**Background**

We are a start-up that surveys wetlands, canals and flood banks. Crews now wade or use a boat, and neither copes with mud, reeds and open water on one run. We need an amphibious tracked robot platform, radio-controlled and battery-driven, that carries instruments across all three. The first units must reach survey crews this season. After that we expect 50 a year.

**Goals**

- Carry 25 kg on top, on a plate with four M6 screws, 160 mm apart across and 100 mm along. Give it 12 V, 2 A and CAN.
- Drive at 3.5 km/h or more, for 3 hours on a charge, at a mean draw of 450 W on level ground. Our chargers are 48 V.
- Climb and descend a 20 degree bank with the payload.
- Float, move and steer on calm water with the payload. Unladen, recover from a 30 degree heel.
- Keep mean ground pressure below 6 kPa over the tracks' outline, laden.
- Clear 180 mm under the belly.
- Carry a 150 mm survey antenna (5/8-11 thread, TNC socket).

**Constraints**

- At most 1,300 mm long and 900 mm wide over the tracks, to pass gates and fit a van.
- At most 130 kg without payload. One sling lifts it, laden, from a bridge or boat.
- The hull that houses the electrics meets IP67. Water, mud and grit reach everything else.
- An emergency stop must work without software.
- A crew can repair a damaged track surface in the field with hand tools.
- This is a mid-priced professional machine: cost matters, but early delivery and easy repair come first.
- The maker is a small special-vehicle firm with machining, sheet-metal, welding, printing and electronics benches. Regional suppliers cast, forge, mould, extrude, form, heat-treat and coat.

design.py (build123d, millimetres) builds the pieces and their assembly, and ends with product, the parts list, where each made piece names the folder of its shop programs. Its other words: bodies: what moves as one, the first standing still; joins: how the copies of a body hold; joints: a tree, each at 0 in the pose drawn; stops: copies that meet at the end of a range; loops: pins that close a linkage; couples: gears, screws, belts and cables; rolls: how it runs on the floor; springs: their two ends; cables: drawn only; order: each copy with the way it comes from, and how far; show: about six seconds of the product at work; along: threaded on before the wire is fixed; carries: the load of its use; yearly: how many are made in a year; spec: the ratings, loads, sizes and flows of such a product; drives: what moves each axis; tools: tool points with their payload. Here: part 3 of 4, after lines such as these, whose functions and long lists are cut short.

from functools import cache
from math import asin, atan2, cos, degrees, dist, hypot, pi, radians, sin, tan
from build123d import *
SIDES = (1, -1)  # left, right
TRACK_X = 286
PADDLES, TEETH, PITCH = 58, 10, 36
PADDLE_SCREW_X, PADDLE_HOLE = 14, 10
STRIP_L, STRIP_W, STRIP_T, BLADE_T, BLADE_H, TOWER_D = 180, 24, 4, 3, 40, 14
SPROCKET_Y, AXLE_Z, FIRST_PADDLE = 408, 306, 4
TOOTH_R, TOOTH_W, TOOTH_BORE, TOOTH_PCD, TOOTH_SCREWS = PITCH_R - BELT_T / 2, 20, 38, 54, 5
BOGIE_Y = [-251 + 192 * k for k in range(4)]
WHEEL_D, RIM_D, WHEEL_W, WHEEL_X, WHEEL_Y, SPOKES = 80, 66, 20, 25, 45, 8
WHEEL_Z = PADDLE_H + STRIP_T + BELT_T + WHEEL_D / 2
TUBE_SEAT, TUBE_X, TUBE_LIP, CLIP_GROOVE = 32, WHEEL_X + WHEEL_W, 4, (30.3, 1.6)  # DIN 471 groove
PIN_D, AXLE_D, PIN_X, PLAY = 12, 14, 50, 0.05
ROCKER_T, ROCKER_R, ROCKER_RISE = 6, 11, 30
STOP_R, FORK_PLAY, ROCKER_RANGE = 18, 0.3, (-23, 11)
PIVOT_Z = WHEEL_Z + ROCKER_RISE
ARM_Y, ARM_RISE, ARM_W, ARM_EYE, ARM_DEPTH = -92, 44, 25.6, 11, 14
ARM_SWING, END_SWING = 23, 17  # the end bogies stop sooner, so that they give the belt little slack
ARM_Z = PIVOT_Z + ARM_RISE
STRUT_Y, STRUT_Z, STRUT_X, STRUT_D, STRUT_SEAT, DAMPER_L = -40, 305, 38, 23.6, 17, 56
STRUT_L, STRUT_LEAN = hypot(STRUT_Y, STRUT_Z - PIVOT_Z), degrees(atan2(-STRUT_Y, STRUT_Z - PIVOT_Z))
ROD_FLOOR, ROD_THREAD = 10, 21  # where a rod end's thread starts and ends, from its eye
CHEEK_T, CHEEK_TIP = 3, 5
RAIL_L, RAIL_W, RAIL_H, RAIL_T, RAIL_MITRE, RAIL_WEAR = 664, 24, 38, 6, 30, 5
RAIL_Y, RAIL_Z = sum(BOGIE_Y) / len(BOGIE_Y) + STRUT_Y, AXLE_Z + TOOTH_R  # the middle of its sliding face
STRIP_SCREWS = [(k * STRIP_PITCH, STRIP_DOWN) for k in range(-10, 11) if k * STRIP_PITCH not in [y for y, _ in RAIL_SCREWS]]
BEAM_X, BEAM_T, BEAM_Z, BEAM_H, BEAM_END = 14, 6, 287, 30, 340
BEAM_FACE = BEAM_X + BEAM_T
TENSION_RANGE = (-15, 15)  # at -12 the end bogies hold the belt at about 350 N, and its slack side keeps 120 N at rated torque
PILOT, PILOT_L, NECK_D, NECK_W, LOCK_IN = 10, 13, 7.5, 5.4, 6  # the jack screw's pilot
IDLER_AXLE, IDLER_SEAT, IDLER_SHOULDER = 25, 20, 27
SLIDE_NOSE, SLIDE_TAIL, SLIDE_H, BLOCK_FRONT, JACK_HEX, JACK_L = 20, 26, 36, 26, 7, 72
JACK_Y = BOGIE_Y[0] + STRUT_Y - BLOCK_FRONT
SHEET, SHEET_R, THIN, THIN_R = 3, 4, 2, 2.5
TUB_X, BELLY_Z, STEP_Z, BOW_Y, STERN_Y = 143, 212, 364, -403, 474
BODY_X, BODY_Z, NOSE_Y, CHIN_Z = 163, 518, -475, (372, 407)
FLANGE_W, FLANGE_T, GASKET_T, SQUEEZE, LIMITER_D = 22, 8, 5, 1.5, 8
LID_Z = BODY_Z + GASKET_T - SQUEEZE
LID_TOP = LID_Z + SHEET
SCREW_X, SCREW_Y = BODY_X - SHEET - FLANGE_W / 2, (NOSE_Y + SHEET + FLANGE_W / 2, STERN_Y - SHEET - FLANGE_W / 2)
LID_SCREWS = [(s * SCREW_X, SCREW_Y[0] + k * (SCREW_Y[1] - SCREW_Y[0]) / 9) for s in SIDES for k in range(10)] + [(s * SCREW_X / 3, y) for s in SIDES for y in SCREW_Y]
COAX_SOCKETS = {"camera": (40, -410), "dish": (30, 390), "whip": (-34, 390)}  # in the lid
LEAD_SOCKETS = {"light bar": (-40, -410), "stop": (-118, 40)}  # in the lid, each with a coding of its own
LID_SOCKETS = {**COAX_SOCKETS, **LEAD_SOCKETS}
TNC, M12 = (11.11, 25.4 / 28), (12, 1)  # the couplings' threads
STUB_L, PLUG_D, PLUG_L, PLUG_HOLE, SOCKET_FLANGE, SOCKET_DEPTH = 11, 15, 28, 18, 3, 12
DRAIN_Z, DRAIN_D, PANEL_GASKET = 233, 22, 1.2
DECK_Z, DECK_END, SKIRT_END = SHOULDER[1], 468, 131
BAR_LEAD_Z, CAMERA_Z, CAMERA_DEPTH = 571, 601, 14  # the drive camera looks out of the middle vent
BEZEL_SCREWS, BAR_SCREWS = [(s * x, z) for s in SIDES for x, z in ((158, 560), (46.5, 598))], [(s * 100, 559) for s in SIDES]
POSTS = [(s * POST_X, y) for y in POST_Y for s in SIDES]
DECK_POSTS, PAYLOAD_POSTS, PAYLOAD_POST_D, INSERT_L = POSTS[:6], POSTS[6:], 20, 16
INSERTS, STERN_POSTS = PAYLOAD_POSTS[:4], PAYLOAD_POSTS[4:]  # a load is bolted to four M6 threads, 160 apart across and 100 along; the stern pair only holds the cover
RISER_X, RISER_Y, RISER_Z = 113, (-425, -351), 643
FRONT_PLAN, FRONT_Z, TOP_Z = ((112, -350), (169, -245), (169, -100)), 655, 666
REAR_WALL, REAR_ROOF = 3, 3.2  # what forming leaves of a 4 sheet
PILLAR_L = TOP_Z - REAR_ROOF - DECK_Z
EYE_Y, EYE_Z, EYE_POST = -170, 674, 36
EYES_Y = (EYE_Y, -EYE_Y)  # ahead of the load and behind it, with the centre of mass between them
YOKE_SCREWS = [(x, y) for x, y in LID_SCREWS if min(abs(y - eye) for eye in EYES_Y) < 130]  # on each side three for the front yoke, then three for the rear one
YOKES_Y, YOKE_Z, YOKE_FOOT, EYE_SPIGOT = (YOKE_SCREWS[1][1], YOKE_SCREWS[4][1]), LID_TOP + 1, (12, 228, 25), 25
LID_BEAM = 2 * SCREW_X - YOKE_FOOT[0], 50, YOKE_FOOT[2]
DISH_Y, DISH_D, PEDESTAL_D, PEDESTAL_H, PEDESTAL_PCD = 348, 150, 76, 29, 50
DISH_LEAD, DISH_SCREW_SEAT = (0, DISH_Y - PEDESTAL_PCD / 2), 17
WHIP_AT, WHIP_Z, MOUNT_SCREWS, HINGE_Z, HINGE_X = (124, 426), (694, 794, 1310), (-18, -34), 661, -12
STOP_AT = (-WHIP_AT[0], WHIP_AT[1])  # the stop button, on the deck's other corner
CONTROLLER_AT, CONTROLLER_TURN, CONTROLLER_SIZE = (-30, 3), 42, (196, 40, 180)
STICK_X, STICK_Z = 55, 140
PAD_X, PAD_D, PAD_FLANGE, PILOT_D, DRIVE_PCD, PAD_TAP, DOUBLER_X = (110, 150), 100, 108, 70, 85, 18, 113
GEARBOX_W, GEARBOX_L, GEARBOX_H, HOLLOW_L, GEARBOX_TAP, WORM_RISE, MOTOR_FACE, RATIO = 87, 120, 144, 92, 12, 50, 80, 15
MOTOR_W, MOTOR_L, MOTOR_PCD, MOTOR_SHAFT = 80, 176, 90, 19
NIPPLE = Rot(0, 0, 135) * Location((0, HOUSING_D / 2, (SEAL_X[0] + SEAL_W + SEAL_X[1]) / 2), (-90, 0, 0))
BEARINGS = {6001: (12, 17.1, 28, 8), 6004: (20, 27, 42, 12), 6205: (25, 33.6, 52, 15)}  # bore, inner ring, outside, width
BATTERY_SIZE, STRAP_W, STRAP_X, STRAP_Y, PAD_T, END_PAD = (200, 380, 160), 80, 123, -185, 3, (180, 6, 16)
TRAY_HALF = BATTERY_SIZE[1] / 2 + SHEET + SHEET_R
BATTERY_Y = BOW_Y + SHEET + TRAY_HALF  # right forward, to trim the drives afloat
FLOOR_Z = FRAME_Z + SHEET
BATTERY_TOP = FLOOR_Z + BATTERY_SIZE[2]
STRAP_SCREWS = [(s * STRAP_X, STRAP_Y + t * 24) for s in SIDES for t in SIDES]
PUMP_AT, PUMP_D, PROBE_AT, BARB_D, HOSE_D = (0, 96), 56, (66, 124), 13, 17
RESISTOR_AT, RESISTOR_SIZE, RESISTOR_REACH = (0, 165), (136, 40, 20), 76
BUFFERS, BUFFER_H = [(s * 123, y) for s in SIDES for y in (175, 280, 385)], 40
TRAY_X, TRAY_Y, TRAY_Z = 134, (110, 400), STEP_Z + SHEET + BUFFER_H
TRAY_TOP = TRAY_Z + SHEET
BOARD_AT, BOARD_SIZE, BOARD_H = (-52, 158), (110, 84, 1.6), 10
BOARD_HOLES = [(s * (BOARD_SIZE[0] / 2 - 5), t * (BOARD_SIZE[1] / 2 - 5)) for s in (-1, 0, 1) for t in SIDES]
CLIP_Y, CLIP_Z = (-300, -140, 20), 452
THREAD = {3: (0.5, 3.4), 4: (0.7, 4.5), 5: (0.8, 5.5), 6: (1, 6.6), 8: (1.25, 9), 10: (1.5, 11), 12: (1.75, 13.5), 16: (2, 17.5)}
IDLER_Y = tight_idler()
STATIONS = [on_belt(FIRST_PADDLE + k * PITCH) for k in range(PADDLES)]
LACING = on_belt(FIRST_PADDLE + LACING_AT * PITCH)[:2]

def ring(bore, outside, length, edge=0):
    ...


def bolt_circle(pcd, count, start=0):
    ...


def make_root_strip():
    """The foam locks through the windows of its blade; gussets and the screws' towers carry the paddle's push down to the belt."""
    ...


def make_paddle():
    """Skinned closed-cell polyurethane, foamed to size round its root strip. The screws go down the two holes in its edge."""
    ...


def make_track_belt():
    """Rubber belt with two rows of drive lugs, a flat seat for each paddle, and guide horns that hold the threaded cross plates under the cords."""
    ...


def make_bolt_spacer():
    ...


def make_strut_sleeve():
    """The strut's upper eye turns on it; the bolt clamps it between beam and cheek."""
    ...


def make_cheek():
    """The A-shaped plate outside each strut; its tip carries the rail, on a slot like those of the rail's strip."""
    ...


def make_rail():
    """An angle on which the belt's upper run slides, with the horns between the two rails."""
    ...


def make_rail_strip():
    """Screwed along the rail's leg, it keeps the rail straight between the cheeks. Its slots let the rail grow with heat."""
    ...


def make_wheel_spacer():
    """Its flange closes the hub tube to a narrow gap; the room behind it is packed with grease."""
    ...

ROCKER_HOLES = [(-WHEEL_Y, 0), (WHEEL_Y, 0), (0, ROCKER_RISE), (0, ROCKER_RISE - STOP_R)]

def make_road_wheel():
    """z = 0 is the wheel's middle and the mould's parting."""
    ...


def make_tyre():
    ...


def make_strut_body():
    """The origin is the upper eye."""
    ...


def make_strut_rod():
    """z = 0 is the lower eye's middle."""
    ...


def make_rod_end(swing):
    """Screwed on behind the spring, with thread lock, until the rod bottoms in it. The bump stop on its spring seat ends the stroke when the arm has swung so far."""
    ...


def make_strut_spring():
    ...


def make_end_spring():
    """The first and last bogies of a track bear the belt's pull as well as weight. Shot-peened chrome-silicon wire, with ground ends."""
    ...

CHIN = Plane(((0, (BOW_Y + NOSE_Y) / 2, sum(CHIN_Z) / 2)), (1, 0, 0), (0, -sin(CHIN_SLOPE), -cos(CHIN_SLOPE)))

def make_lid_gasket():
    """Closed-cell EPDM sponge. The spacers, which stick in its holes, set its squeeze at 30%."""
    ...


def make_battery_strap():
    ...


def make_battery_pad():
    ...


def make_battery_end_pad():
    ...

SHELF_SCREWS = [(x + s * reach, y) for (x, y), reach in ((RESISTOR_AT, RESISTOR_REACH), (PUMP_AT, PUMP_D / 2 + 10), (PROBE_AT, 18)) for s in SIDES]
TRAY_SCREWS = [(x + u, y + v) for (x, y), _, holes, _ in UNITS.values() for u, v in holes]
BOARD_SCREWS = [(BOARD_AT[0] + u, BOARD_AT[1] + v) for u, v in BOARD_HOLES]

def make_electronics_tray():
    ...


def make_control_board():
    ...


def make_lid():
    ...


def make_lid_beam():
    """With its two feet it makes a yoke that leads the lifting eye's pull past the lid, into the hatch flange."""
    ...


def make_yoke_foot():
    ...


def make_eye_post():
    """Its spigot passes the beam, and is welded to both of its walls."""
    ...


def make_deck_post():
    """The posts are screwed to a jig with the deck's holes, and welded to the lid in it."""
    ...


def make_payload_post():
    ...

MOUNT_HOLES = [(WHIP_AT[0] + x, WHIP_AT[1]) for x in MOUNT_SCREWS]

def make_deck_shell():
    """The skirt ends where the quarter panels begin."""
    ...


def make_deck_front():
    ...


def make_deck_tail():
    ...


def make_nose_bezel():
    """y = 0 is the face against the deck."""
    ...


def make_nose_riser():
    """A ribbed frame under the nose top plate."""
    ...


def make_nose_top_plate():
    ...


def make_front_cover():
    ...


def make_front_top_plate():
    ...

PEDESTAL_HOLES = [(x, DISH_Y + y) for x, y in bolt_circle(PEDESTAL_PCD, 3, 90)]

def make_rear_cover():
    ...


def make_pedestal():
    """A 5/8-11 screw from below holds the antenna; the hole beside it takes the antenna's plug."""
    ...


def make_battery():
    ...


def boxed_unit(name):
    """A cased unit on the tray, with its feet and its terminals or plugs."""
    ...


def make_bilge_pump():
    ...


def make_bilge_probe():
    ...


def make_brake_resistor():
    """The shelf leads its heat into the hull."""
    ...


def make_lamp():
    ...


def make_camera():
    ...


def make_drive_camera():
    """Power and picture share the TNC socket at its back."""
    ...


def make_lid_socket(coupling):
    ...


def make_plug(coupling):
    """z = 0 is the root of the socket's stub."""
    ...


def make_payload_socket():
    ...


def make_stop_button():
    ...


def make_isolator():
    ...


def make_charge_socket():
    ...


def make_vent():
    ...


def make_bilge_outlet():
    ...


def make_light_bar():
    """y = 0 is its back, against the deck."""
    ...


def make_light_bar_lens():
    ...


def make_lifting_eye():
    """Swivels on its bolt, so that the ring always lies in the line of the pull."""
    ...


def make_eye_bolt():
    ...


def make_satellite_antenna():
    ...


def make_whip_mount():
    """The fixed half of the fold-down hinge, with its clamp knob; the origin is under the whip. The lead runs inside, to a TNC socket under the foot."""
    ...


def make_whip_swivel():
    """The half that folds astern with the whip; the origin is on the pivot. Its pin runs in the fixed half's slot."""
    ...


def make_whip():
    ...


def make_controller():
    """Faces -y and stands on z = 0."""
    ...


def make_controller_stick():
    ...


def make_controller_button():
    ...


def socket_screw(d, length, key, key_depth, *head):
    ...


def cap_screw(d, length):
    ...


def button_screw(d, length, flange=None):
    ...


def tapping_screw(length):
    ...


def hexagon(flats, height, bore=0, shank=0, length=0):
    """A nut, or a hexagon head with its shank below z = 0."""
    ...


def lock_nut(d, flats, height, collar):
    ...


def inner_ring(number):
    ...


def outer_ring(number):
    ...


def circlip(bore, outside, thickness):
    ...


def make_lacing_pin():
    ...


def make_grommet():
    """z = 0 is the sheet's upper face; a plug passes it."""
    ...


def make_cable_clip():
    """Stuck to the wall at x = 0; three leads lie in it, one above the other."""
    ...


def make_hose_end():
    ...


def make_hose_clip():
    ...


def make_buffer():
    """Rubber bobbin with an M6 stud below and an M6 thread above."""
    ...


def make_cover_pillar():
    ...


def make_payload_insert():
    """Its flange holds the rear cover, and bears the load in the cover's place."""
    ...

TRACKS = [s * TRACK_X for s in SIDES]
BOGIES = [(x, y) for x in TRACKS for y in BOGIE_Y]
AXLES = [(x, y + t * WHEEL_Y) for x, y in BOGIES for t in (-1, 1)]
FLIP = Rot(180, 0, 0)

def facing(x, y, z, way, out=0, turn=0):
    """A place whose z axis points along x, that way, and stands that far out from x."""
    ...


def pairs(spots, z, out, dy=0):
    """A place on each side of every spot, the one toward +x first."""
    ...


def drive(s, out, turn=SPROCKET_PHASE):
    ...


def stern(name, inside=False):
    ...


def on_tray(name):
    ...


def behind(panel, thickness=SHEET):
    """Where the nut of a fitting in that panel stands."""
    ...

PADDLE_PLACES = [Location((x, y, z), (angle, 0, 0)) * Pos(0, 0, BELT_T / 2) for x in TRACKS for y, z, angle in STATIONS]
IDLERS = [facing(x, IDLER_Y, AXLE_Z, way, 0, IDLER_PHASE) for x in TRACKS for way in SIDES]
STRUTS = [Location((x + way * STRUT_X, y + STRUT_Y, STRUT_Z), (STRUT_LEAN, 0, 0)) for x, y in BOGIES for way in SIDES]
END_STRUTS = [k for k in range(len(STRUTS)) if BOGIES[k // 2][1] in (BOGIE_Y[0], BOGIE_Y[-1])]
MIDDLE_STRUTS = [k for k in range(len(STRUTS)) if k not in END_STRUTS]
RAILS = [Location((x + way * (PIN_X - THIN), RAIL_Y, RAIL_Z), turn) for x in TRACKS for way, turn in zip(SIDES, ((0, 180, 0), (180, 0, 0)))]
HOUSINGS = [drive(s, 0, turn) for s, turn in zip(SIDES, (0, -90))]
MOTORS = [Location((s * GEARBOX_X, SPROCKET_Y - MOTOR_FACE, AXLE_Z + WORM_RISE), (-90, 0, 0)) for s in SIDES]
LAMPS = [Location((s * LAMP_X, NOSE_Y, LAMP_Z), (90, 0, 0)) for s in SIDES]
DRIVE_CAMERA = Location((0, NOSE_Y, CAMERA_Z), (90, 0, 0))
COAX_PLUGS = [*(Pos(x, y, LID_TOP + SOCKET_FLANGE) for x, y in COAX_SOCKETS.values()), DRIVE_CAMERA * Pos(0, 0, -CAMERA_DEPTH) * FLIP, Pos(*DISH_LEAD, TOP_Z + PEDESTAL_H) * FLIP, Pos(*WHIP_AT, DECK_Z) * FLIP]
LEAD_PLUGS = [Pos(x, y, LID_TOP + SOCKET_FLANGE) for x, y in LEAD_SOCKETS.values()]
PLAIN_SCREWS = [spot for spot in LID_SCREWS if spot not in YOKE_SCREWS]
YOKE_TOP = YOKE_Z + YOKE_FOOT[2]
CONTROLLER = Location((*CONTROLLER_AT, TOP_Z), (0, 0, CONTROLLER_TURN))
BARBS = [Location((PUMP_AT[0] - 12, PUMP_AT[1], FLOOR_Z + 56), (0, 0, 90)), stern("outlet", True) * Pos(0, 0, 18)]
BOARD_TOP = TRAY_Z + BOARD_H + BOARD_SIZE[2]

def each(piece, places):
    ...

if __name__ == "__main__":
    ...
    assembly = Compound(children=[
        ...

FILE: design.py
        *each(outer_ring(6001), pairs(AXLES, WHEEL_Z, TUBE_X - BEARINGS[6001][3])),  # Wheel bearing outer
        *each(inner_ring(6001), pairs(AXLES, WHEEL_Z, TUBE_X - BEARINGS[6001][3])),  # Wheel bearing inner
        *each(make_wheel_spacer(), pairs(AXLES, WHEEL_Z, TUBE_X)),  # Wheel spacer
        *each(make_road_wheel(), pairs(AXLES, WHEEL_Z, WHEEL_X + WHEEL_W / 2)),  # Road wheel
        *each(make_tyre(), pairs(AXLES, WHEEL_Z, WHEEL_X + WHEEL_W / 2)),  # Tyre
        *each(circlip(CLIP_GROOVE[0], 37, 1.5), pairs(AXLES, WHEEL_Z, TUBE_X + 0.05)),  # Wheel circlip
        *each(make_strut_body(), STRUTS),  # Strut body
        *each(make_strut_rod(), [p * Pos(0, 0, -STRUT_L) for p in STRUTS]),  # Strut rod
        *each(make_rod_end(ARM_SWING), [STRUTS[k] * Pos(0, 0, -STRUT_L) for k in MIDDLE_STRUTS]),  # Strut rod end
        *each(make_rod_end(END_SWING), [STRUTS[k] * Pos(0, 0, -STRUT_L) for k in END_STRUTS]),  # End strut rod end
        *each(make_strut_spring(), [STRUTS[k] * Pos(0, 0, STRUT_SEAT - STRUT_L) for k in MIDDLE_STRUTS]),  # Strut spring
        *each(make_end_spring(), [STRUTS[k] * Pos(0, 0, STRUT_SEAT - STRUT_L) for k in END_STRUTS]),  # End strut spring
        *each(make_strut_sleeve(), pairs(BOGIES, STRUT_Z, BEAM_FACE, STRUT_Y)),  # Strut sleeve
        *each(make_bolt_spacer(), [facing(x, y + STRUT_Y, STRUT_Z, 1, -BEAM_X) for x in TRACKS for y in BOGIE_Y[1:]]),  # Bolt spacer
        *each(make_cheek(), [Pos(x + way * (PIN_X + CHEEK_T / 2), y + STRUT_Y, STRUT_Z) for x, y in BOGIES for way in SIDES]),  # Cheek
        *each(hexagon(13, 5.3, 0, 8, 120), [facing(0, y + STRUT_Y, STRUT_Z, s, TRACK_X + PIN_X + CHEEK_T) for s in SIDES for y in BOGIE_Y]),  # Strut bolt
        *each(lock_nut(8, 13, 6.8, 2.4), [facing(s * TRACK_X, y + STRUT_Y, STRUT_Z, -s, PIN_X + CHEEK_T) for s in SIDES for y in BOGIE_Y]),  # Strut nut
        *each(make_rail(), RAILS),  # Guide rail
        *each(make_rail_strip(), RAILS),  # Rail strip
        *each(tapping_screw(13), [p * Location((-THIN, y, z), (0, -90, 0)) for p in RAILS for y, z in STRIP_SCREWS]),  # Strip screw
        *each(tapping_screw(19), pairs(BOGIES, RAIL_Z - RAIL_WEAR - CHEEK_TIP, PIN_X + CHEEK_T, STRUT_Y)),  # Rail screw

        *each(make_track_belt(), [Pos(x, 0, 0) for x in TRACKS]),  # Track belt
        *each(make_lacing_pin(), [facing(x, *LACING, 1) for x in TRACKS]),  # Lacing pin
        *each(make_root_strip(), PADDLE_PLACES),  # Root strip
        *each(make_paddle(), PADDLE_PLACES),  # Paddle
        *each(cap_screw(5, 16), [p * Pos(s * PADDLE_SCREW_X, 0, STRIP_T) for p in PADDLE_PLACES for s in SIDES]),  # Paddle screw, thread lock

        Pos(0, BATTERY_Y, FLOOR_Z) * make_battery(),  # Battery-1
        *each(make_battery_end_pad(), [Location((0, BATTERY_Y, FLOOR_Z + 8), (0, 0, turn)) * Pos(0, TRAY_HALF - SHEET) for turn in (0, 180)]),  # Battery end pad
        Pos(0, STRAP_Y, BATTERY_TOP) * make_battery_pad(),  # Battery pad-1
        Pos(0, STRAP_Y, FLOOR_Z) * make_battery_strap(),  # Battery strap-1
        *each(cap_screw(6, 12), [Pos(x, y, FLOOR_Z + THIN) for x, y in STRAP_SCREWS]),  # Strap screw
        Pos(*PUMP_AT, FLOOR_Z) * make_bilge_pump(),  # Bilge pump-1
        Pos(*PROBE_AT, FLOOR_Z) * make_bilge_probe(),  # Bilge probe-1
        Pos(*RESISTOR_AT, FLOOR_Z) * make_brake_resistor(),  # Brake resistor-1
        *each(cap_screw(4, 10), [Pos(x, y, FLOOR_Z + 3) for x, y in SHELF_SCREWS] + [Pos(x, y, TRAY_TOP + 3) for x, y in TRAY_SCREWS]),  # Unit screw
        *each(make_buffer(), [Pos(x, y, STEP_Z + SHEET) for x, y in BUFFERS]),  # Rubber buffer
        Pos(0, 0, TRAY_Z) * make_electronics_tray(),  # Electronics tray-1
        *each(button_screw(6, 10), [Pos(x, y, TRAY_TOP) for x, y in BUFFERS]),  # Tray screw
        on_tray("driver") * boxed_unit("driver"),  # Motor driver-1
        on_tray("contactor") * boxed_unit("contactor"),  # Contactor-1
        on_tray("fuse") * boxed_unit("fuse"),  # Main fuse-1
        on_tray("converter") * boxed_unit("converter"),  # Converter-1
        on_tray("radio") * boxed_unit("radio"),  # Radio-1
        on_tray("receiver") * boxed_unit("receiver"),  # Satellite receiver-1
        *each(ring(3, 4.2, BOARD_H), [Pos(x, y, TRAY_Z) for x, y in BOARD_SCREWS]),  # Board standoff
        Pos(*BOARD_AT, TRAY_Z + BOARD_H) * make_control_board(),  # Control board-1
        *each(button_screw(3, 6), [Pos(x, y, BOARD_TOP) for x, y in BOARD_SCREWS]),  # Board screw
        *each(make_cable_clip(), [Pos(SHEET - BODY_X, y, CLIP_Z) for y in CLIP_Y]),  # Cable clip
        *each(make_lamp(), LAMPS),  # Marker lamp
        Location(CHIN) * make_camera(),  # Camera-1
        *each(hexagon(24, 8, 16), [behind(p) for p in (*LAMPS, Location(CHIN), stern("payload"))]),  # Panel nut M16
        stern("payload") * make_payload_socket(),  # Payload socket-1
        *each(ring(20, 30, PANEL_GASKET), [stern(name) * Pos(0, 0, (1 - PANEL_GASKET) / 2) for name in ("isolator", "socket")]),  # Panel gasket
        stern("isolator") * Pos(0, 0, 1) * make_isolator(),  # Isolator-1
        stern("socket") * Pos(0, 0, 1) * make_charge_socket(),  # Charge socket-1
        stern("outlet") * make_bilge_outlet(),  # Bilge outlet-1
        *each(make_hose_end(), BARBS),  # Hose end
        *each(make_hose_clip(), [p * Pos(0, 0, 3) for p in BARBS]),  # Hose clip
        *each(hexagon(30, 10, 20), [stern(name, True) for name in ("isolator", "socket", "outlet")]),  # Panel nut M20
        stern("vent") * make_vent(),  # Membrane vent-1
        *each(hexagon(18, 6, 12), [stern("vent", True)] + [behind(Pos(x, y, LID_TOP)) for x, y in LID_SOCKETS.values()] + [behind(DRIVE_CAMERA, THIN)]),  # Panel nut M12

        Pos(0, 0, BODY_Z - SQUEEZE / 2) * make_lid_gasket(),  # Lid gasket-1
        *each(ring(5.3, LIMITER_D, GASKET_T - SQUEEZE), [Pos(x, y, BODY_Z) for x, y in LID_SCREWS]),  # Gasket spacer
        Pos(0, 0, LID_Z) * make_lid(),  # Lid-1
        *each(make_lid_beam(), [Pos(0, y, YOKE_Z + LID_BEAM[2] / 2) for y in EYES_Y]),  # Lid beam
        *each(make_yoke_foot(), [Pos(s * SCREW_X, y, YOKE_Z) for y in YOKES_Y for s in SIDES]),  # Yoke foot
        *each(make_eye_post(), [Pos(0, y, YOKE_TOP) for y in EYES_Y]),  # Eye post
        *each(make_deck_post(), [Pos(x, y, LID_TOP) for x, y in DECK_POSTS]),  # Deck post
        *each(make_payload_post(), [Pos(x, y, LID_TOP) for x, y in PAYLOAD_POSTS]),  # Payload post
        *each(make_lid_socket(TNC[0]), [Pos(x, y, LID_TOP) for x, y in COAX_SOCKETS.values()]),  # Coax socket
        *each(make_lid_socket(M12[0]), [Pos(x, y, LID_TOP) for x, y in LEAD_SOCKETS.values()]),  # Lead socket
        *each(make_plug(TNC[0]), COAX_PLUGS),  # Coax plug
        *each(make_plug(M12[0]), LEAD_PLUGS),  # Lead plug
        *each(ring(5.3, 10, 1), [Pos(x, y, LID_TOP) for x, y in LID_SCREWS] + [Pos(x, y, YOKE_TOP) for x, y in YOKE_SCREWS]),  # Lid sealing washer
        *each(button_screw(5, 16), [Pos(x, y, LID_TOP + 1) for x, y in PLAIN_SCREWS]),  # Lid screw, thread seal
        *each(cap_screw(5, 45), [Pos(x, y, YOKE_TOP + 1) for x, y in YOKE_SCREWS]),  # Yoke screw, thread seal
        make_deck_shell(),  # Deck shell-1
        make_deck_front(),  # Deck front-1
        make_deck_tail(),  # Deck tail-1
        Pos(*DISH_LEAD, DECK_Z) * make_grommet(),  # Grommet-1
        DRIVE_CAMERA * make_drive_camera(),  # Drive camera-1
        Pos(*STOP_AT, DECK_Z) * make_stop_button(),  # Emergency stop button-1
        behind(Pos(*STOP_AT, DECK_Z), THIN) * hexagon(27, 6, 22),  # Panel nut M22-1
        Pos(0, NOSE_Y, 0) * make_light_bar(),  # Light bar-1
        Pos(0, NOSE_Y, 0) * make_light_bar_lens(),  # Light bar lens-1
        Pos(0, NOSE_Y, 0) * make_nose_bezel(),  # Nose bezel-1
        *each(tapping_screw(13), [Location((x, NOSE_Y + THIN, z), (-90, 0, 0)) for x, z in BEZEL_SCREWS]),  # Bezel screw
        Pos(*WHIP_AT, DECK_Z) * make_whip_mount(),  # Whip mount-1
        Pos(*WHIP_AT, HINGE_Z) * make_whip_swivel(),  # Whip swivel-1
        Pos(*WHIP_AT, WHIP_Z[0]) * make_whip(),  # Whip antenna-1
        Pos(0, 0, DECK_Z) * make_nose_riser(),  # Nose riser-1
        make_nose_top_plate(),  # Nose top plate-1
        *each(button_screw(5, 40), [Pos(x, y, RISER_Z + THIN) for x, y in POSTS[:2]]),  # Nose screw
        make_front_cover(),  # Front cover-1
        make_front_top_plate(),  # Front top plate-1
        *each(button_screw(5, 55), [Pos(x, y, TOP_Z - 3) for x, y in POSTS[2:6]]),  # Cover screw
        *each(make_cover_pillar(), [Pos(x, y, DECK_Z) for x, y in PAYLOAD_POSTS]),  # Cover pillar
        make_rear_cover(),  # Rear cover-1
        Pos(0, DISH_Y, TOP_Z) * make_pedestal(),  # Antenna pedestal-1
        *each(button_screw(5, 12), [Location((x, NOSE_Y + THIN, z), (-90, 0, 0)) for x, z in BAR_SCREWS] + [Pos(x, y, DECK_Z - THIN) * FLIP for x, y in MOUNT_HOLES]
              + [Pos(x, y, TOP_Z - REAR_ROOF) * FLIP for x, y in PEDESTAL_HOLES]),  # Deck screw
        *each(make_payload_insert(), [Pos(x, y, TOP_Z) for x, y in INSERTS]),  # Payload insert
        *each(socket_screw(10, INSERT_L, 5, 4, (10, 0), (16, 0), (16, 1.5, 0.5)), [Pos(x, y, TOP_Z) for x, y in STERN_POSTS]),  # Rear cover screw
        Pos(0, DISH_Y, TOP_Z + PEDESTAL_H) * make_satellite_antenna(),  # Satellite antenna-1
        Pos(0, DISH_Y, TOP_Z + DISH_SCREW_SEAT) * FLIP * socket_screw(15.875, 25.4, 12.7, 8, (15.875, 0), (23.8, 0), (23.8, 15.875, 1.5)),  # Antenna screw-1
        *each(make_lifting_eye(), [Pos(0, y, EYE_Z) for y in EYES_Y]),  # Lifting eye
        *each(make_eye_bolt(), [Pos(0, y, EYE_Z) for y in EYES_Y]),  # Eye bolt
        CONTROLLER * make_controller(),  # Hand controller-1
        *each(make_controller_stick(), [CONTROLLER * Location((s * STICK_X, 6 - CONTROLLER_SIZE[1] / 2, STICK_Z), (90, 0, 0)) for s in SIDES]),  # Controller stick
        CONTROLLER * Location((0, -CONTROLLER_SIZE[1] / 2, STICK_Z - 12), (90, 0, 0)) * make_controller_button(),  # Controller button-1
    ])


# The product's description
BLACK, SILVER, BRIGHT, GREY, STEEL = "#262626 paint", "#d9dadc paint", "aluminium", "#5a5a5c paint", "stainless steel"
SHEET_ALLOY, BAR_ALLOY, SHAFT_STEEL = "aluminium 5052-H32", "aluminium 6061-T6", "stainless steel 316"
SIDE_NAMES = ("left", "right")
X, Y, Z = (1, 0, 0), (0, 1, 0), (0, 0, 1)

def made(material, finish, *names, **more):
    return {name: {"folder": name.lower().replace(" ", "_"), "material": material, "finish": finish, **more} for name in names}


def bought(name, finish, grams, material=None, threads=None):
    return {"bought": name, "finish": finish, "grams": grams, **({"material": material} if material else {}), **({"threads": threads} if threads else {})}


def standard(name, material=SHAFT_STEEL):
    return {"bought": name, "finish": STEEL, "material": material}


def thread(male, d, start, end, pitch=None):
    return {"male": male, "d": d, "pitch": pitch or THREAD[d][0], "from": start, "to": end}


def barrel(d, depth, pitch=1.5):
    return [thread(True, d, (0, 0, 0), (0, 0, -depth), pitch)]


def coupling(male, size, start, end, x=0, y=0):
    return thread(male, size[0], (x, y, start), (x, y, end), size[1])


def run(piece, index, count=1):
    """The names of the index-th run of so many copies."""
    return [f"{piece}-{index * count + n}" for n in range(1, count + 1)]


def one(piece, index=0):
    return f"{piece}-{index + 1}"


def toward(way, axis=X):
    return [way * a for a in axis]


def put(copies, way=Z, travel=60):
    return {"put": [copies] if isinstance(copies, str) else copies, "from": list(way), "travel": travel}


def from_both_sides(copies, travel=60):
    """Steps for copies that are listed in pairs, the one toward +x first."""
    return [put(copies[k::2], toward(way), travel) for k, way in enumerate(SIDES)]


def group(name, *steps):
    return {"group": name, "steps": list(steps)}


def bearing(kind, index):
    return [one(f"{kind} bearing outer", index), one(f"{kind} bearing inner", index)]


GEARBOX = "right-angle worm gearbox size 50, 15:1, hollow output 25 mm"
MOTOR = "brushless servo motor 48 V 750 W 2.4 N m 3000 rpm, 80 mm flange, with Hall sensors, encoder and spring-applied brake 3.2 N m"
STRUT = "hydraulic damper, 30 mm stroke, with a 12 mm eye, a spring seat and an M6 rod"
LIGHT_BAR = "LED light bar 12 V 24 W IP68"
HAND_CONTROLLER = "two-stick hand controller 2.4 GHz with screen and its own battery"
SWIVEL_EYE = "swivel eye bolt M16, 0.8 t in any direction"
WHIP_MOUNT = "fold-down antenna mount with clamp knob and TNC socket"
PIECES = {
    **made(SHEET_ALLOY, SILVER, "Hull tub", "Bow plate", "Hull frame", "Drive doubler", "Battery tray", "Pump shelf", "Deck shell", "Nose top plate"),
    **made(SHEET_ALLOY, BLACK, "Left side", "Right side", "Stern plate", "Nose plate", "Hatch flange", "Left quarter panel", "Right quarter panel", "Lid", "Deck front", "Deck tail", "Rail strip"),
    **made(SHEET_ALLOY, BRIGHT, "Battery strap", "Electronics tray"),
    **made(BAR_ALLOY, SILVER, "Drive pad", "Standoff boss", "Drain boss", "Antenna pedestal"),
    **made(BAR_ALLOY, BLACK, "Lid beam", "Yoke foot", "Eye post", "Deck post", "Payload post"),
    **made(BAR_ALLOY, "black anodised", "Bearing housing", "Sprocket hub", "Idler hub", "Standoff", "Bogie arm", "Hub tube"),
    **made(BAR_ALLOY, GREY, "Rocker", "Cheek"),
    **made(BAR_ALLOY, BRIGHT, "Beam plate", "Beam spacer", "Bolt spacer", "Bearing spacer", "Outer bearing spacer", "Wheel spacer", "Pivot spacer", "Thrust block", "Hub cap"),
    **made(BAR_ALLOY, BRIGHT, "Tension slide", threads=[thread(False, 8, (0, IDLER_AXLE / 2, 0), (0, SLIDE_TAIL, 0))]),
    **made(SHAFT_STEEL, STEEL, "Jack screw", threads=[thread(True, 8, (0, 0, JACK_HEX), (0, 0, JACK_HEX + JACK_L))]),
    **made(SHAFT_STEEL, STEEL, "Idler axle", "Arm pin", "Wheel axle", "Strut sleeve"),
    **made("stainless steel 420", STEEL, "Drive shaft", "Rocker pin", "Stop pin"),
    **made("spring steel", "zinc steel", "Strut spring", "End strut spring"),
    **made("acetal (POM)", "#3a3a3c plastic", "Toothed wheel"),
    **made("HDPE", "#1c1c1c plastic", "Guide rail"),
    **made("PBT-GF30", "#262626 plastic", "Road wheel"),
    **made("PA6-GF30", "#262626 plastic", "Root strip"),
    **made("rubber EPDM", "#303030 rubber", "Tyre"),
    **made("foam", "#323232 foam", "Paddle"),
    **made("foam", "black foam", "Lid gasket", "Battery pad", "Battery end pad"),
    **made("PA12", BLACK, "Nose bezel", "Nose riser"),
    **made("PA12", "#3c3c3e paint", "Front cover"),
    **made("PA12", SILVER, "Front top plate"),
    **made("ASA", SILVER, "Rear cover"),
    **made("FR4", "green", "Control board"),
    "Track belt": bought("rubber track belt 156 x 36 x 58, aramid cord, with hinge lacing and M5 cross plates", "black rubber", 5300, "rubber NR",
                         [thread(False, 5, (p * Pos(s * PADDLE_SCREW_X - TRACK_X, 0, 0)).position, (p * Pos(s * PADDLE_SCREW_X - TRACK_X, 0, -14)).position) for p in PADDLE_PLACES[:PADDLES] for s in SIDES]),
    "Gearbox": bought(GEARBOX, "#8d99a6 paint", 2200, "aluminium A380",
                      [thread(False, 8, (s * GEARBOX_W / 2, y, z), (s * (GEARBOX_W / 2 - GEARBOX_TAP), y, z)) for s in SIDES for y, z in bolt_circle(DRIVE_PCD, 4, 45)]
                      + [thread(False, 6, (x, -MOTOR_FACE, WORM_RISE + z), (x, 14 - MOTOR_FACE, WORM_RISE + z)) for x, z in bolt_circle(MOTOR_PCD, 4, 45)]),
    "Gearbox wheel": bought(GEARBOX, "bronze", 850), "Gearbox worm": bought(GEARBOX, "steel", 450),
    "Motor": bought(MOTOR, "black paint", 2500), "Motor rotor": bought(MOTOR, "steel", 1000),
    "Strut body": bought(STRUT, "chrome", 45), "Strut rod": bought(STRUT, "chrome", 12, None, [thread(True, 6, (0, 0, ROD_FLOOR), (0, 0, ROD_THREAD))]),
    **{name: bought(f"rod end M6 with a 12 mm eye, spring seat and {length} rubber bump stop", "chrome", grams, None, [thread(False, 6, (0, 0, ROD_THREAD), (0, 0, ROD_FLOOR))])
       for name, length, grams in (("Strut rod end", "short", 23), ("End strut rod end", "long", 24))},
    **{f"{kind} bearing {part}": standard(f"BEARING {number}", "stainless steel 420") for kind, number in (("Shaft", 6205), ("Idler", 6004), ("Wheel", 6001)) for part in ("outer", "inner")},
    "Bush": bought("flanged polymer plain bearing 12 x 14 x 11", "#444444 plastic", 1, "acetal (POM)"),
    "Lip seal": bought("radial shaft seal 32 x 45 x 7", "black rubber", 8, "rubber NBR"), "Outer lip seal": bought("radial shaft seal 32 x 47 x 7 with stainless spring", "black rubber", 9, "rubber NBR"),
    "Grease nipple": bought("grease nipple DIN 71412 A M6", STEEL, 3, SHAFT_STEEL, barrel(6, 5.5, 1)),
    "Idler cap": bought("rubber-covered end cap 32 x 7", "black rubber", 6, "rubber NBR"),
    "Lacing pin": bought("hinge pin 3 x 156 for belt lacing", STEEL, 9, SHAFT_STEEL),
    "Panel gasket": bought("flat gasket 20 x 30 x 1.2", "black rubber", 1, "rubber EPDM"),
    "Housing O-ring": {"bought": "ORING 65x2.5", "material": "rubber NBR"},
    **{name: {**bought(f"retaining clip {size}", STEEL, grams, "stainless spring steel 301"), "flexible": True}
       for name, size, grams in (("Housing circlip", "DIN 472 52 x 2", 9), ("Idler circlip", "DIN 472 42 x 1.75", 6), ("Shaft circlip", "DIN 471 25 x 1.2", 2), ("Wheel circlip", "DIN 471 32 x 1.5", 3.5))},
    "Key": bought("parallel key DIN 6885 A 8 x 7 x 56", STEEL, 23),
    "Sealing washer": bought("bonded sealing washer M8", STEEL, 1, SHAFT_STEEL), "Idler washer": bought("large washer ISO 7093 M8", STEEL, 6, SHAFT_STEEL),
    "Lid sealing washer": bought("bonded sealing washer M5", STEEL, 0.4, SHAFT_STEEL), "Gasket spacer": bought("spacer ring 5.3 x 8 x 3.5", STEEL, 0.8, SHAFT_STEEL),
    "Payload insert": bought("flanged threaded insert, M10 outside and M6 inside, 16 long", STEEL, 9, SHAFT_STEEL, [*barrel(10, INSERT_L), thread(False, 6, (0, 0, 0.8), (0, 0, -INSERT_L))]),
    "Rear cover screw": bought("ultra-low head socket screw M10 x 16", STEEL, 11, SHAFT_STEEL, barrel(10, INSERT_L)),
    "Antenna screw": bought("socket cap screw 5/8-11 x 1 inch", STEEL, 80, SHAFT_STEEL, barrel(15.875, 25.4, 25.4 / 11)),
    "Hose end": bought("bilge hose 13 x 17", "white rubber", 2, "rubber EPDM"), "Hose clip": bought("worm-drive hose clip DIN 3017 12 to 20", STEEL, 12, SHAFT_STEEL),
    **{f"{kind} screw, thread lock": bought("flanged button screw ISO 7380-2 M6 x 12", STEEL, 4, SHAFT_STEEL, barrel(6, 12, 1)) for kind in ("Arm", "Rocker")},
    **{name: standard(size) for name, size in {
        "Motor screw": "ISO4762 M6x20", "Housing screw": "ISO4762 M8x25", "Gearbox screw": "ISO4762 M8x50", "Toothed wheel screw, thread lock": "ISO10642 M5x20", "Hub screw, thread lock": "ISO10642 M8x80",
        "Frame bolt": "ISO4762 M10x150", "Idler screw, thread lock": "ISO7380 M8x16", "Yoke screw, thread seal": "ISO4762 M5x45", "Strut bolt": "ISO4017 M8x120", "Strut nut": "ISO7040 M8",
        "Rail screw": "TAPPING 4.2x19", "Strip screw": "TAPPING 4.2x13", "Bezel screw": "TAPPING 4.2x13", "Paddle screw, thread lock": "ISO4762 M5x16", "Strap screw": "ISO4762 M6x12", "Unit screw": "ISO4762 M4x10",
        "Tray screw": "ISO7380 M6x10", "Board screw": "ISO7380 M3x6", "Lid screw, thread seal": "ISO7380 M5x16", "Deck screw": "ISO7380 M5x12", "Nose screw": "ISO7380 M5x40",
        "Cover screw": "ISO7380 M5x55", "Clinch nut M6": "CLINCH M6", "Clinch nut M4": "CLINCH M4", "Board standoff": "STANDOFF M3x10",
        "Lock screw, thread lock": "ISO4762 M5x16", "Panel nut M12": "ISO4035 M12x1.5", "Panel nut M16": "ISO4035 M16x1.5", "Panel nut M20": "ISO4035 M20x1.5"}.items()},
    "Coax socket": bought("TNC bulkhead socket IP68 with seal, for a 12 mm hole", STEEL, 18, None, [*barrel(12, SOCKET_DEPTH), coupling(True, TNC, SOCKET_FLANGE, SOCKET_FLANGE + STUB_L)]),
    "Lead socket": bought("keyed M12 panel socket IP68 with seal", STEEL, 16, None, [*barrel(12, SOCKET_DEPTH), coupling(True, M12, SOCKET_FLANGE, SOCKET_FLANGE + STUB_L)]),
    "Coax plug": bought("TNC plug IP68", STEEL, 12, None, [coupling(False, TNC, 1, STUB_L + 1)]),
    "Lead plug": bought("keyed M12 plug IP68", "black plastic", 12, None, [coupling(False, M12, 1, STUB_L + 1)]),
    "Payload socket": bought("keyed panel socket IP68 with seal and cap, 12 V 2 A and CAN", "black plastic", 20, None, barrel(16, 20)),
    "Grommet": bought("rubber grommet for a 20 mm hole", "black rubber", 1, "rubber EPDM"),
    "Cable clip": bought("self-adhesive cable clip", "black plastic", 3, "PA6"),
    "Panel nut M22": bought("panel nut M22 x 1", "black plastic", 3, "PA6", [thread(False, 22, (0, 0, 0), (0, 0, 6), 1)]),
    "Drain plug": bought("drain plug M12 x 1.5 with bonded seal", STEEL, 24, SHAFT_STEEL, barrel(12, 12)),
    "Cover pillar": bought("hexagon spacer M10 male-female", BRIGHT, 29, BAR_ALLOY, [*barrel(10, 14), thread(False, 10, (0, 0, PILLAR_L), (0, 0, PILLAR_L - INSERT_L - 2))]),
    "Rubber buffer": bought("rubber-metal bobbin mount 20 x 40 M6", "black rubber", 24, None, [*barrel(6, 10, 1), thread(False, 6, (0, 0, BUFFER_H), (0, 0, BUFFER_H - 9))]),
    "Battery": bought("lithium iron phosphate battery 48 V 30 Ah with protection board and thermistors", "#27476e plastic", 13000),
    "Motor driver": bought("two-channel brushless servo driver 48 V 2 x 45 A peak with CAN, encoder inputs, safe torque off, brake chopper and separately fed brake outputs", "black paint", 1100),
    "Brake resistor": bought("aluminium-housed braking resistor 5 ohm, 100 W", "aluminium", 240),
    "Contactor": bought("contactor 48 V 100 A with precharge and auxiliary contact, coil 12 V 3 W", "black plastic", 300),
    "Main fuse": bought("fuse holder with fuse 58 V 60 A", "#b02020 plastic", 80),
    "Converter": bought("converter 48 V to 12 V 180 W with input fuse 5 A", "aluminium", 260),
    "Radio": bought("radio and video link 2.4 GHz 12 V 4 W with antenna socket and two camera inputs", "#444444 paint", 70),
    "Satellite receiver": bought("satellite receiver with inertial unit 5 V 1 W", "#444444 paint", 50),
    "Bilge pump": bought("bilge pump 12 V 24 W with non-return valve", "#d8d8d0 plastic", 260),
    "Bilge probe": bought("bilge water probe with two contacts", "#d8d8d0 plastic", 15),
    "Marker lamp": bought("round LED marker lamp 12 V 2 W IP68 with seal", "#f4f4f4 plastic", 30, "PC", barrel(16, 18)),
    "Camera": bought("camera 12 V 1 W IP68 with seal", "#0c0c0c plastic", 35, None, barrel(16, 24)),
    "Drive camera": bought("wide-angle camera 12 V 1 W IP68 with TNC socket", "#0c0c0c plastic", 25, None, [*barrel(12, CAMERA_DEPTH), coupling(True, TNC, -CAMERA_DEPTH, -CAMERA_DEPTH - STUB_L)]),
    "Emergency stop button": bought("latching emergency stop button 22 mm, IP67 front and back, two break contacts 250 V 6 A", "#c81e1e plastic", 70, None, barrel(22, 20, 1)),
    "Isolator": bought("battery isolator switch 48 V 100 A IP67", "#c81e1e plastic", 110, None, barrel(20, 20)),
    "Charge socket": bought("keyed charge socket 60 V 15 A IP68 with cap and fuse", "black plastic", 35, None, barrel(20, 20)),
    "Bilge outlet": bought("through-hull fitting for 13 mm hose with seal", "black plastic", 15, None, barrel(20, 17)),
    "Membrane vent": bought("membrane vent M12 IP68", "black plastic", 4, None, barrel(12, 11)),
    "Light bar": bought(LIGHT_BAR, "black paint", 480, None, [thread(False, 5, (x, 0, z), (x, -12, z)) for x, z in BAR_SCREWS]),
    "Light bar lens": bought(LIGHT_BAR, "#fffff4 plastic", 90, "PC"),
    "Lifting eye": bought(SWIVEL_EYE, "#4a4a4c paint", 190, SHAFT_STEEL), "Eye bolt": bought(SWIVEL_EYE, "#4a4a4c paint", 85, SHAFT_STEEL, barrel(16, 27, 2)),
    "Satellite antenna": bought("survey satellite antenna 150 mm, 5/8-11 thread, TNC socket", "#e4e4e4 plastic", 380, None,
                                [thread(False, 15.875, (0, 0, 0), (0, 0, 17), 25.4 / 11), coupling(True, TNC, 0, -STUB_L, y=DISH_LEAD[1] - DISH_Y)]),
    "Whip mount": bought(WHIP_MOUNT, "black paint", 120, None, [coupling(True, TNC, 0, -STUB_L), *[thread(False, 5, (x, 0, 0), (x, 0, 12)) for x in MOUNT_SCREWS]]),
    "Whip swivel": bought(WHIP_MOUNT, "#8a8a8c paint", 50, None, [thread(False, 10, (0, 0, WHIP_Z[0] - HINGE_Z), (0, 0, WHIP_Z[0] - HINGE_Z - 12), 1)]),
    "Whip antenna": bought("glass-fibre whip antenna 2.4 GHz", "#8a8a8c paint", 80, None, barrel(10, 10, 1)),
    "Hand controller": bought(HAND_CONTROLLER, "#222222 plastic", 950), "Controller stick": bought(HAND_CONTROLLER, "aluminium", 4), "Controller button": bought(HAND_CONTROLLER, "#d02040 plastic", 1),
}

BODIES, JOINTS, LOOPS, COUPLES, SPRINGS, STOPS, JOINS, ORDER = {"hull": []}, [], [], [], [], [], [], []


def joint(name, kind, on, copies, at, axis=X, **more):
    """Adds a body and the joint that carries it; they share their name."""
    BODIES[name] = copies
    JOINTS.append({"name": name, "type": kind, "on": on, "moves": name, "at": at, "axis": axis, **more})


def join(how, base, *copies):
    JOINS.extend([copy, base, how] for copy in copies)


def strut_part(part, strut):
    """The spring or the rod end of that strut."""
    return one(f"End strut {part}", END_STRUTS.index(strut)) if strut in END_STRUTS else one(f"Strut {part}", MIDDLE_STRUTS.index(strut))


for i, (side, s) in enumerate(zip(SIDE_NAMES, SIDES)):
    x, belt = s * TRACK_X, one("Track belt", i)
    turning = [one(piece, i) for piece in ("Drive shaft", "Gearbox wheel", "Bearing spacer", "Shaft circlip", "Sprocket hub", "Hub cap", "Hub screw, thread lock")]
    joint(f"{side} drive", "hinge", "hull", turning + run("Key", i, 2) + run("Shaft bearing inner", i, 2) + run("Toothed wheel", i, 2) + run("Toothed wheel screw, thread lock", i, 2 * TOOTH_SCREWS), (x, SPROCKET_Y, AXLE_Z))
    joint(f"{side} rotor", "hinge", "hull", [one("Motor rotor", i), one("Gearbox worm", i)], MOTORS[i].position, Y)
    COUPLES.append({"follows": f"{side} rotor", "drive": f"{side} drive", "ratio": RATIO, "between": [one("Gearbox worm", i), one("Gearbox wheel", i)], "unit": True})
    join("press", one("Drive shaft", i), *run("Shaft bearing inner", i, 2))
    join("press", one("Bearing housing", i), one("Lip seal", i), one("Outer lip seal", i))
    join("press", belt, one("Lacing pin", i))

    joint(f"{side} jack screw", "hinge", "hull", [one("Jack screw", i)], (x, JACK_Y, AXLE_Z), Y, range=[-360 * t / THREAD[8][0] for t in TENSION_RANGE[::-1]],
          after={f"{side} lock screw": 180}, holds_by=[one("Lock screw, thread lock", i), one("Jack screw", i)])
    joint(f"{side} lock screw", "screw", "hull", [one("Lock screw, thread lock", i)], (x, JACK_Y + LOCK_IN, AXLE_Z), toward(s), pitch=THREAD[5][0], range=[0, 360 * (BEAM_X - NECK_D / 2) / THREAD[5][0]], comes_out=True)
    joint(f"{side} tension", "slide", "hull", [one("Tension slide", i), one("Idler axle", i)] + run("Idler bearing inner", i, 4) + run("Idler washer", i, 2) + run("Idler screw, thread lock", i, 2),
          (x, IDLER_Y, AXLE_Z), Y, range=TENSION_RANGE)
    COUPLES.append({"follows": f"{side} tension", "drive": f"{side} jack screw", "ratio": -THREAD[8][0] / 360, "between": [one("Tension slide", i), one("Jack screw", i)]})
    join("press", one("Tension slide", i), one("Idler axle", i))
    for k in (2 * i, 2 * i + 1):
        wheel = one("Toothed wheel", 4 + k)
        joint(f"idler {k + 1}", "hinge", f"{side} tension", [one("Idler hub", k), one("Idler circlip", k), one("Idler cap", k), wheel] + run("Idler bearing outer", k, 2) + run("Toothed wheel screw, thread lock", 4 + k, TOOTH_SCREWS), (x, IDLER_Y, AXLE_Z))
        COUPLES.append({"follows": f"idler {k + 1}", "drive": f"{side} drive", "between": [wheel, one("Toothed wheel", 2 * i + (k + i) % 2)], "belt": belt})
        join("press", one("Idler hub", k), one("Idler cap", k), *run("Idler bearing outer", k, 2))

for b, (x, y) in enumerate(BOGIES):
    i, arm, rocker, swing = b // len(BOGIE_Y), f"arm {b + 1}", f"rocker {b + 1}", END_SWING if 2 * b in END_STRUTS else ARM_SWING
    joint(arm, "hinge", "hull", [one("Bogie arm", b)] + run("Bush", b, 4), (x, y + ARM_Y, ARM_Z), range=[0, swing], holds_by="load")
    joint(rocker, "hinge", arm, [copy for piece, count in (("Rocker", 2), ("Rocker pin", 1), ("Stop pin", 1), ("Pivot spacer", 2), ("Rocker screw, thread lock", 8), ("Wheel axle", 2), ("Wheel spacer", 4), ("Wheel bearing inner", 4))
                                 for copy in run(piece, b, count)], (x, y, PIVOT_Z), range=ROCKER_RANGE, after={arm: 10}, holds_by="load")
    STOPS.extend({"joint": rocker, "at": end, "between": [one("Stop pin", b), one("Bogie arm", b)]} for end in ROCKER_RANGE)
    STOPS.append({"joint": arm, "at": swing, "between": [strut_part("rod end", 2 * b), one("Strut body", 2 * b)]})
    join("press", one("Bogie arm", b), *run("Bush", b, 4))
    for k in (2 * b, 2 * b + 1):
        strut, rod = f"strut {k + 1}", f"strut rod {k + 1}"
        top, upper_seat, lower_seat, foot = ((STRUTS[k] * Pos(0, 0, -down)).position for down in (0, STRUT_SEAT, STRUT_L - STRUT_SEAT, STRUT_L))
        joint(strut, "hinge", "hull", [one("Strut body", k)], top)
        joint(rod, "slide", strut, [one("Strut rod", k), strut_part("rod end", k)], foot, (top - foot).normalized())
        LOOPS.append({"between": [rod, rocker], "at": foot, "axis": X})
        SPRINGS.append({"copy": strut_part("spring", k), "from": [strut, upper_seat], "to": [rod, lower_seat]})
        joint(f"road wheel {k + 1}", "hinge", rocker, [one("Hub tube", k)] + run("Road wheel", k, 2) + run("Tyre", k, 2) + run("Wheel circlip", k, 2) + run("Wheel bearing outer", k, 2), (*AXLES[k], WHEEL_Z))
        COUPLES.append({"follows": f"road wheel {k + 1}", "drive": f"{SIDE_NAMES[i]} drive", "between": [one("Tyre", 2 * k), one("Toothed wheel", 2 * i)], "belt": one("Track belt", i)})
        for n in (2 * k, 2 * k + 1):
            join("press", one("Hub tube", k), one("Wheel bearing outer", n), one("Road wheel", n))
            join("overmould", one("Road wheel", n), one("Tyre", n))

for k in range(2 * PADDLES):
    join("overmould", one("Root strip", k), one("Paddle", k))

for k, y in enumerate(EYES_Y):
    joint(f"eye swivel {k + 1}", "hinge", "hull", [one("Lifting eye", k)], (0, y, EYE_Z), Z)
joint("whip fold", "hinge", "hull", ["Whip swivel-1", "Whip antenna-1"], (*WHIP_AT, HINGE_Z), range=[-90, 0], holds_by=["Whip swivel-1", "Whip mount-1"])
STOPS.extend({"joint": "whip fold", "at": end, "between": ["Whip swivel-1", "Whip mount-1"]} for end in (-90, 0))

# All welds are TIG; those of the hull's skin run all round, and the hull is leak-tested.
join("weld", "Hull tub-1", "Bow plate-1", "Stern plate-1", "Left side-1", "Right side-1", *run("Hull frame", 0, 4), *run("Drive pad", 0, 2), *run("Standoff boss", 0, 8))
for i in range(2):
    join("weld", one("Drive doubler", i), "Hull tub-1", "Hull frame-4", "Stern plate-1", one("Drive pad", i))
for wall, quarter in (("Left side-1", "Left quarter panel-1"), ("Right side-1", "Right quarter panel-1")):
    join("weld", wall, "Bow plate-1", "Stern plate-1", "Nose plate-1", "Hatch flange-1", quarter)
join("weld", "Nose plate-1", "Bow plate-1", "Hatch flange-1")
join("weld", "Stern plate-1", "Drain boss-1", "Hatch flange-1")
join("weld", "Battery tray-1", "Hull frame-1", "Hull frame-2", "Bow plate-1")
join("weld", "Hull frame-3", "Pump shelf-1")
join("weld", "Lid-1", *run("Deck post", 0, len(DECK_POSTS)), *run("Payload post", 0, len(PAYLOAD_POSTS)))
for i in range(2):
    join("weld", one("Lid beam", i), one("Eye post", i), *run("Yoke foot", i, 2))
join("weld", "Deck shell-1", "Deck front-1", "Deck tail-1")
ON_SHELF = len(SHELF_SCREWS)
M6_NUTS, M4_NUTS, UNIT_SCREWS, DECK_SCREWS = run("Clinch nut M6", 0, 10), run("Clinch nut M4", 0, ON_SHELF + len(TRAY_SCREWS)), run("Unit screw", 0, ON_SHELF + len(TRAY_SCREWS)), run("Deck screw", 0, 7)
CLINCHED = {"Battery tray-1": M6_NUTS[:4], "Left side-1": M6_NUTS[4:7], "Right side-1": M6_NUTS[7:], "Pump shelf-1": M4_NUTS[:ON_SHELF], "Electronics tray-1": M4_NUTS[ON_SHELF:] + run("Board standoff", 0, len(BOARD_HOLES))}
for sheet, nuts in CLINCHED.items():
    join("press", sheet, *nuts)
join("glue", "Battery strap-1", "Battery pad-1")
join("glue", "Battery tray-1", *run("Battery end pad", 0, 2))
for k, barbed in enumerate(("Bilge pump-1", "Bilge outlet-1")):
    join("clamp", one("Hose end", k), barbed, one("Hose clip", k))
join("glue", "Light bar-1", "Light bar lens-1")
join("glue", "Right side-1", *run("Cable clip", 0, len(CLIP_Y)))
join("rests", "Rear cover-1", "Hand controller-1")

# Order of assembly: the hull is welded first.
UP, DOWN, AHEAD, ASTERN = Z, toward(-1, Z), toward(-1, Y), Y
ORDER += [group(sheet, put(sheet), put(nuts, DOWN, 20)) for sheet, nuts in CLINCHED.items() if sheet != "Electronics tray-1"]
ORDER += [
    put("Hull tub-1"), put(run("Drive doubler", 0, 2), UP, 170), *from_both_sides(run("Drive pad", 0, 2)), put(run("Standoff boss", 0, 4), X), put(run("Standoff boss", 1, 4), toward(-1)), put(run("Hull frame", 0, 4), UP, 170),
    put("@Battery tray-1", UP, 150), put("@Pump shelf-1", UP, 150), put("@Left side-1"), put("@Right side-1"), put("Bow plate-1", AHEAD, 100), put("Stern plate-1", ASTERN),
    put("Drain boss-1", ASTERN), put("Nose plate-1", AHEAD, 90), put("Hatch flange-1"), put("Left quarter panel-1", X), put("Right quarter panel-1", toward(-1)), put("Drain plug-1", ASTERN),
    put("Brake resistor-1", UP, 340), put(UNIT_SCREWS[:2], UP, 330)]

# Drives
for i, (side, s) in enumerate(zip(SIDE_NAMES, SIDES)):
    out, inward = toward(s), toward(-s)
    ORDER += [
        group(f"{side} gear motor", put([one(piece, i) for piece in ("Gearbox", "Gearbox wheel", "Gearbox worm")]), put([one("Motor", i), one("Motor rotor", i)], AHEAD), put(run("Motor screw", i, 4), AHEAD, 200)),
        {"put": [f"@{side} gear motor"], "path": [[-5 * s, 0, 0], [0, -30, 0], [0, 0, 340]]},
        put(run("Sealing washer", i, 4), out, 160), put(run("Gearbox screw", i, 4), out, 220),
        group(f"{side} shaft", put(one("Drive shaft", i)), put(bearing("Shaft", 2 * i + 1), inward, 180), put([one("Bearing spacer", i), one("Outer bearing spacer", i)], inward, 170),
              put(bearing("Shaft", 2 * i), inward, 150), put(one("Shaft circlip", i), inward, 130)),
        group(f"{side} bearing housing", put(one("Bearing housing", i)), put(f"@{side} shaft", inward, 200), put(one("Housing circlip", i), inward, 130), put(one("Housing O-ring", i), inward, 140),
              put(one("Lip seal", i), out, 130), put(one("Outer lip seal", i), out, 120), put(one("Grease nipple", i), (HOUSINGS[i] * NIPPLE).z_axis.direction, 30),
              put(run("Key", i, 2), (drive(s, 0) * Pos(1, 0, 0)).position - drive(s, 0).position, 60)),
        put(f"@{side} bearing housing", out, 160), put(run("Housing screw", i, 4), out, 220)]

# Inside the hull
CHIN_OUT = list(CHIN.z_dir)
ORDER += [
    put(["Bilge pump-1", "Bilge probe-1"], UP, 340), put(UNIT_SCREWS[2:ON_SHELF], UP, 330),
    put(run("Marker lamp", 0, 2), AHEAD), put("Camera-1", CHIN_OUT, 40), {"put": run("Panel nut M16", 0, 2), "path": [[0, 40, 0]]}, put("Panel nut M16-3", toward(-1, CHIN_OUT), 40),
    put(run("Panel gasket", 0, 2), ASTERN), put(["Payload socket-1", "Isolator-1", "Charge socket-1", "Bilge outlet-1", "Membrane vent-1"], ASTERN), put(["Panel nut M16-4", *run("Panel nut M20", 0, 3), "Panel nut M12-1"], AHEAD),
    put("Hose end-1", UP, 250), put("Hose clip-1", UP, 250), put("Hose end-2", AHEAD), put("Hose clip-2", AHEAD),
    put(run("Cable clip", 0, len(CLIP_Y)), X), put(run("Battery end pad", 0, 2), UP, 300), put("Battery-1", UP, 330), group("strap", put("Battery strap-1"), put("Battery pad-1", DOWN, 170)), put("@strap", UP, 330),
    put(run("Strap screw", 0, 4), UP, 340), put(run("Rubber buffer", 0, 6), UP, 220),
    group("electronics", put("Electronics tray-1"), put(CLINCHED["Electronics tray-1"], DOWN, 20), put(["Motor driver-1", "Contactor-1", "Main fuse-1", "Converter-1", "Radio-1", "Satellite receiver-1", "Control board-1"]),
          put(UNIT_SCREWS[ON_SHELF:] + run("Board screw", 0, len(BOARD_HOLES)), UP, 70)),
    put("@electronics", UP, 170), put(run("Tray screw", 0, 6), UP, 170)]

# Running gear. Tyres are cured and paddles foamed round their inserts. Each belt is laid round the wheels open, and pinned with the idler drawn back.
for k in range(len(AXLES)):
    ORDER += [group(f"tyred wheel {n + 1}", put(one("Road wheel", n)), {"put": [one("Tyre", n)], "in_place": "poured"}) for n in (2 * k, 2 * k + 1)]
    ORDER.append(group(f"wheel set {k + 1}", put(one("Hub tube", k)), put(f"@tyred wheel {2 * k + 1}", X, 30), put(f"@tyred wheel {2 * k + 2}", toward(-1), 30),
                       *from_both_sides(run("Wheel circlip", k, 2), 20), put(one("Wheel axle", k), X, 120),
                       put(bearing("Wheel", 2 * k), X, 30), put(bearing("Wheel", 2 * k + 1), toward(-1), 30), *from_both_sides(run("Wheel spacer", k, 2), 20)))
ORDER += [group(f"bushed arm {b + 1}", put(one("Bogie arm", b)), *from_both_sides(run("Bush", b, 4), 20), put(one("Arm pin", b), X, 50)) for b in range(len(BOGIES))]
ROD_WAY = (0, sin(radians(STRUT_LEAN)), -cos(radians(STRUT_LEAN)))
ORDER += [group(f"sprung strut {k + 1}", put([one("Strut body", k), one("Strut rod", k)]), put(strut_part("spring", k), ROD_WAY, 90), put(strut_part("rod end", k), ROD_WAY, 30)) for k in range(len(STRUTS))]
for b in range(len(BOGIES)):
    screws = run("Rocker screw, thread lock", 2 * b, len(ROCKER_HOLES))
    ORDER.append(group(f"wheel carrier {b + 1}", put(one("Rocker", 2 * b)), put(f"@wheel set {2 * b + 1}", toward(-1), 30), put(f"@wheel set {2 * b + 2}", toward(-1), 30),
                       put(one("Stop pin", b), toward(-1), 120), put(screws[:2] + screws[3:], X, 30)))
for k in range(len(RAILS)):
    out = toward(SIDES[k % 2])
    ORDER.append(group(f"rail {k + 1}", put(one("Guide rail", k)), put(one("Rail strip", k), out, 20), put(run("Strip screw", k, len(STRIP_SCREWS)), out, 30)))
for k, place in enumerate(IDLERS):
    out, inward = toward(SIDES[k % 2]), toward(-SIDES[k % 2])
    ORDER.append(group(f"idler wheel {k + 1}", put(one("Idler hub", k)), put(bearing("Idler", 2 * k + 1), inward), put(bearing("Idler", 2 * k), inward), put(one("Idler circlip", k), inward),
                       put(one("Toothed wheel", 4 + k), out), put(run("Toothed wheel screw, thread lock", 4 + k, TOOTH_SCREWS), out)))
for i, (side, s) in enumerate(zip(SIDE_NAMES, SIDES)):
    out, inward, screws = toward(s), toward(-s), run("Rocker screw, thread lock", i, 32)
    ORDER += [
        group(f"{side} jack", put(one("Thrust block", i)), put(one("Jack screw", i), AHEAD, 20), put(one("Lock screw, thread lock", i), out, 30)),
        group(f"{side} tensioner", put(one("Tension slide", i)), put(one("Idler axle", i), X, 80), put(f"@{side} jack", ASTERN, 80)),
        group(f"{side} frame", put(one("Beam plate", 2 * i + 1)), *[put(f"@bushed arm {4 * i + n}", X) for n in range(1, 5)], put(f"@{side} tensioner", X, 90),
              put(run("Beam spacer", i, 4) + run("Bolt spacer", i, 3), X), put(one("Beam plate", 2 * i), X), *from_both_sides(run("Arm screw, thread lock", i, 8)),
              put(run("Rocker pin", i, 4), X, 120), *from_both_sides(run("Pivot spacer", i, 8) + run("Strut sleeve", i, 8)),
              *[put(f"@sprung strut {8 * i + n + 1}", toward(SIDES[n % 2])) for n in range(8)], *from_both_sides(run("Cheek", i, 8)), put(run("Strut bolt", i, 4), out, 130), put(run("Strut nut", i, 4), inward),
              *[{"put": [f"@wheel carrier {4 * i + n}"], "path": [[ROCKER_T + 0.5, 0, 0], [0, 0, -100]]} for n in range(1, 5)], put(screws[2::8], X),
              put(run("Rocker", i, 8)[1::2], toward(-1)), put([copy for n, copy in enumerate(screws) if n // 4 % 2], toward(-1)),
              *[put(f"@rail {2 * i + n}") for n in (1, 2)], *from_both_sides(run("Rail screw", i, 8)), *[put(f"@idler wheel {2 * i + k + 1}", toward(way)) for k, way in enumerate(SIDES)],
              *from_both_sides(run("Idler washer", i, 2)), *from_both_sides(run("Idler screw, thread lock", i, 2)), *from_both_sides(run("Idler cap", i, 2))),
        put(run("Standoff", i, 4), out), put(f"@{side} frame", out, 150), put(run("Frame bolt", i, 4), out, 220),
        group(f"{side} sprocket", put(one("Sprocket hub", i)), put(one("Toothed wheel", 2 * i), out), put(one("Toothed wheel", 2 * i + 1), inward),
              put(run("Toothed wheel screw, thread lock", 2 * i, TOOTH_SCREWS), out), put(run("Toothed wheel screw, thread lock", 2 * i + 1, TOOTH_SCREWS), inward)),
        put(f"@{side} sprocket", out, 170), put(one("Hub cap", i), out), put(one("Hub screw, thread lock", i), out, 100), {"put": [one("Track belt", i)], "in_place": "wound"}, put(one("Lacing pin", i), out, 170)]
    for k, (_, _, angle) in enumerate(STATIONS, i * PADDLES):
        ORDER += [group(f"float {k + 1}", put(one("Root strip", k)), {"put": [one("Paddle", k)], "in_place": "poured"}), put(f"@float {k + 1}", out, 240),
                  put(run("Paddle screw, thread lock", k, 2), (0, -sin(radians(angle)), cos(radians(angle))), 140)]

# Lid and deck. The deck's leads are plugged into the lid with the deck held aside. The satellite antenna's plug is tightened before the pedestal goes over it.
M12_NUTS, COAX, LID_WASHERS = run("Panel nut M12", 0, len(LID_SOCKETS) + 2), run("Coax plug", 0, len(COAX_PLUGS)), run("Lid sealing washer", 0, len(LID_SCREWS) + len(YOKE_SCREWS))
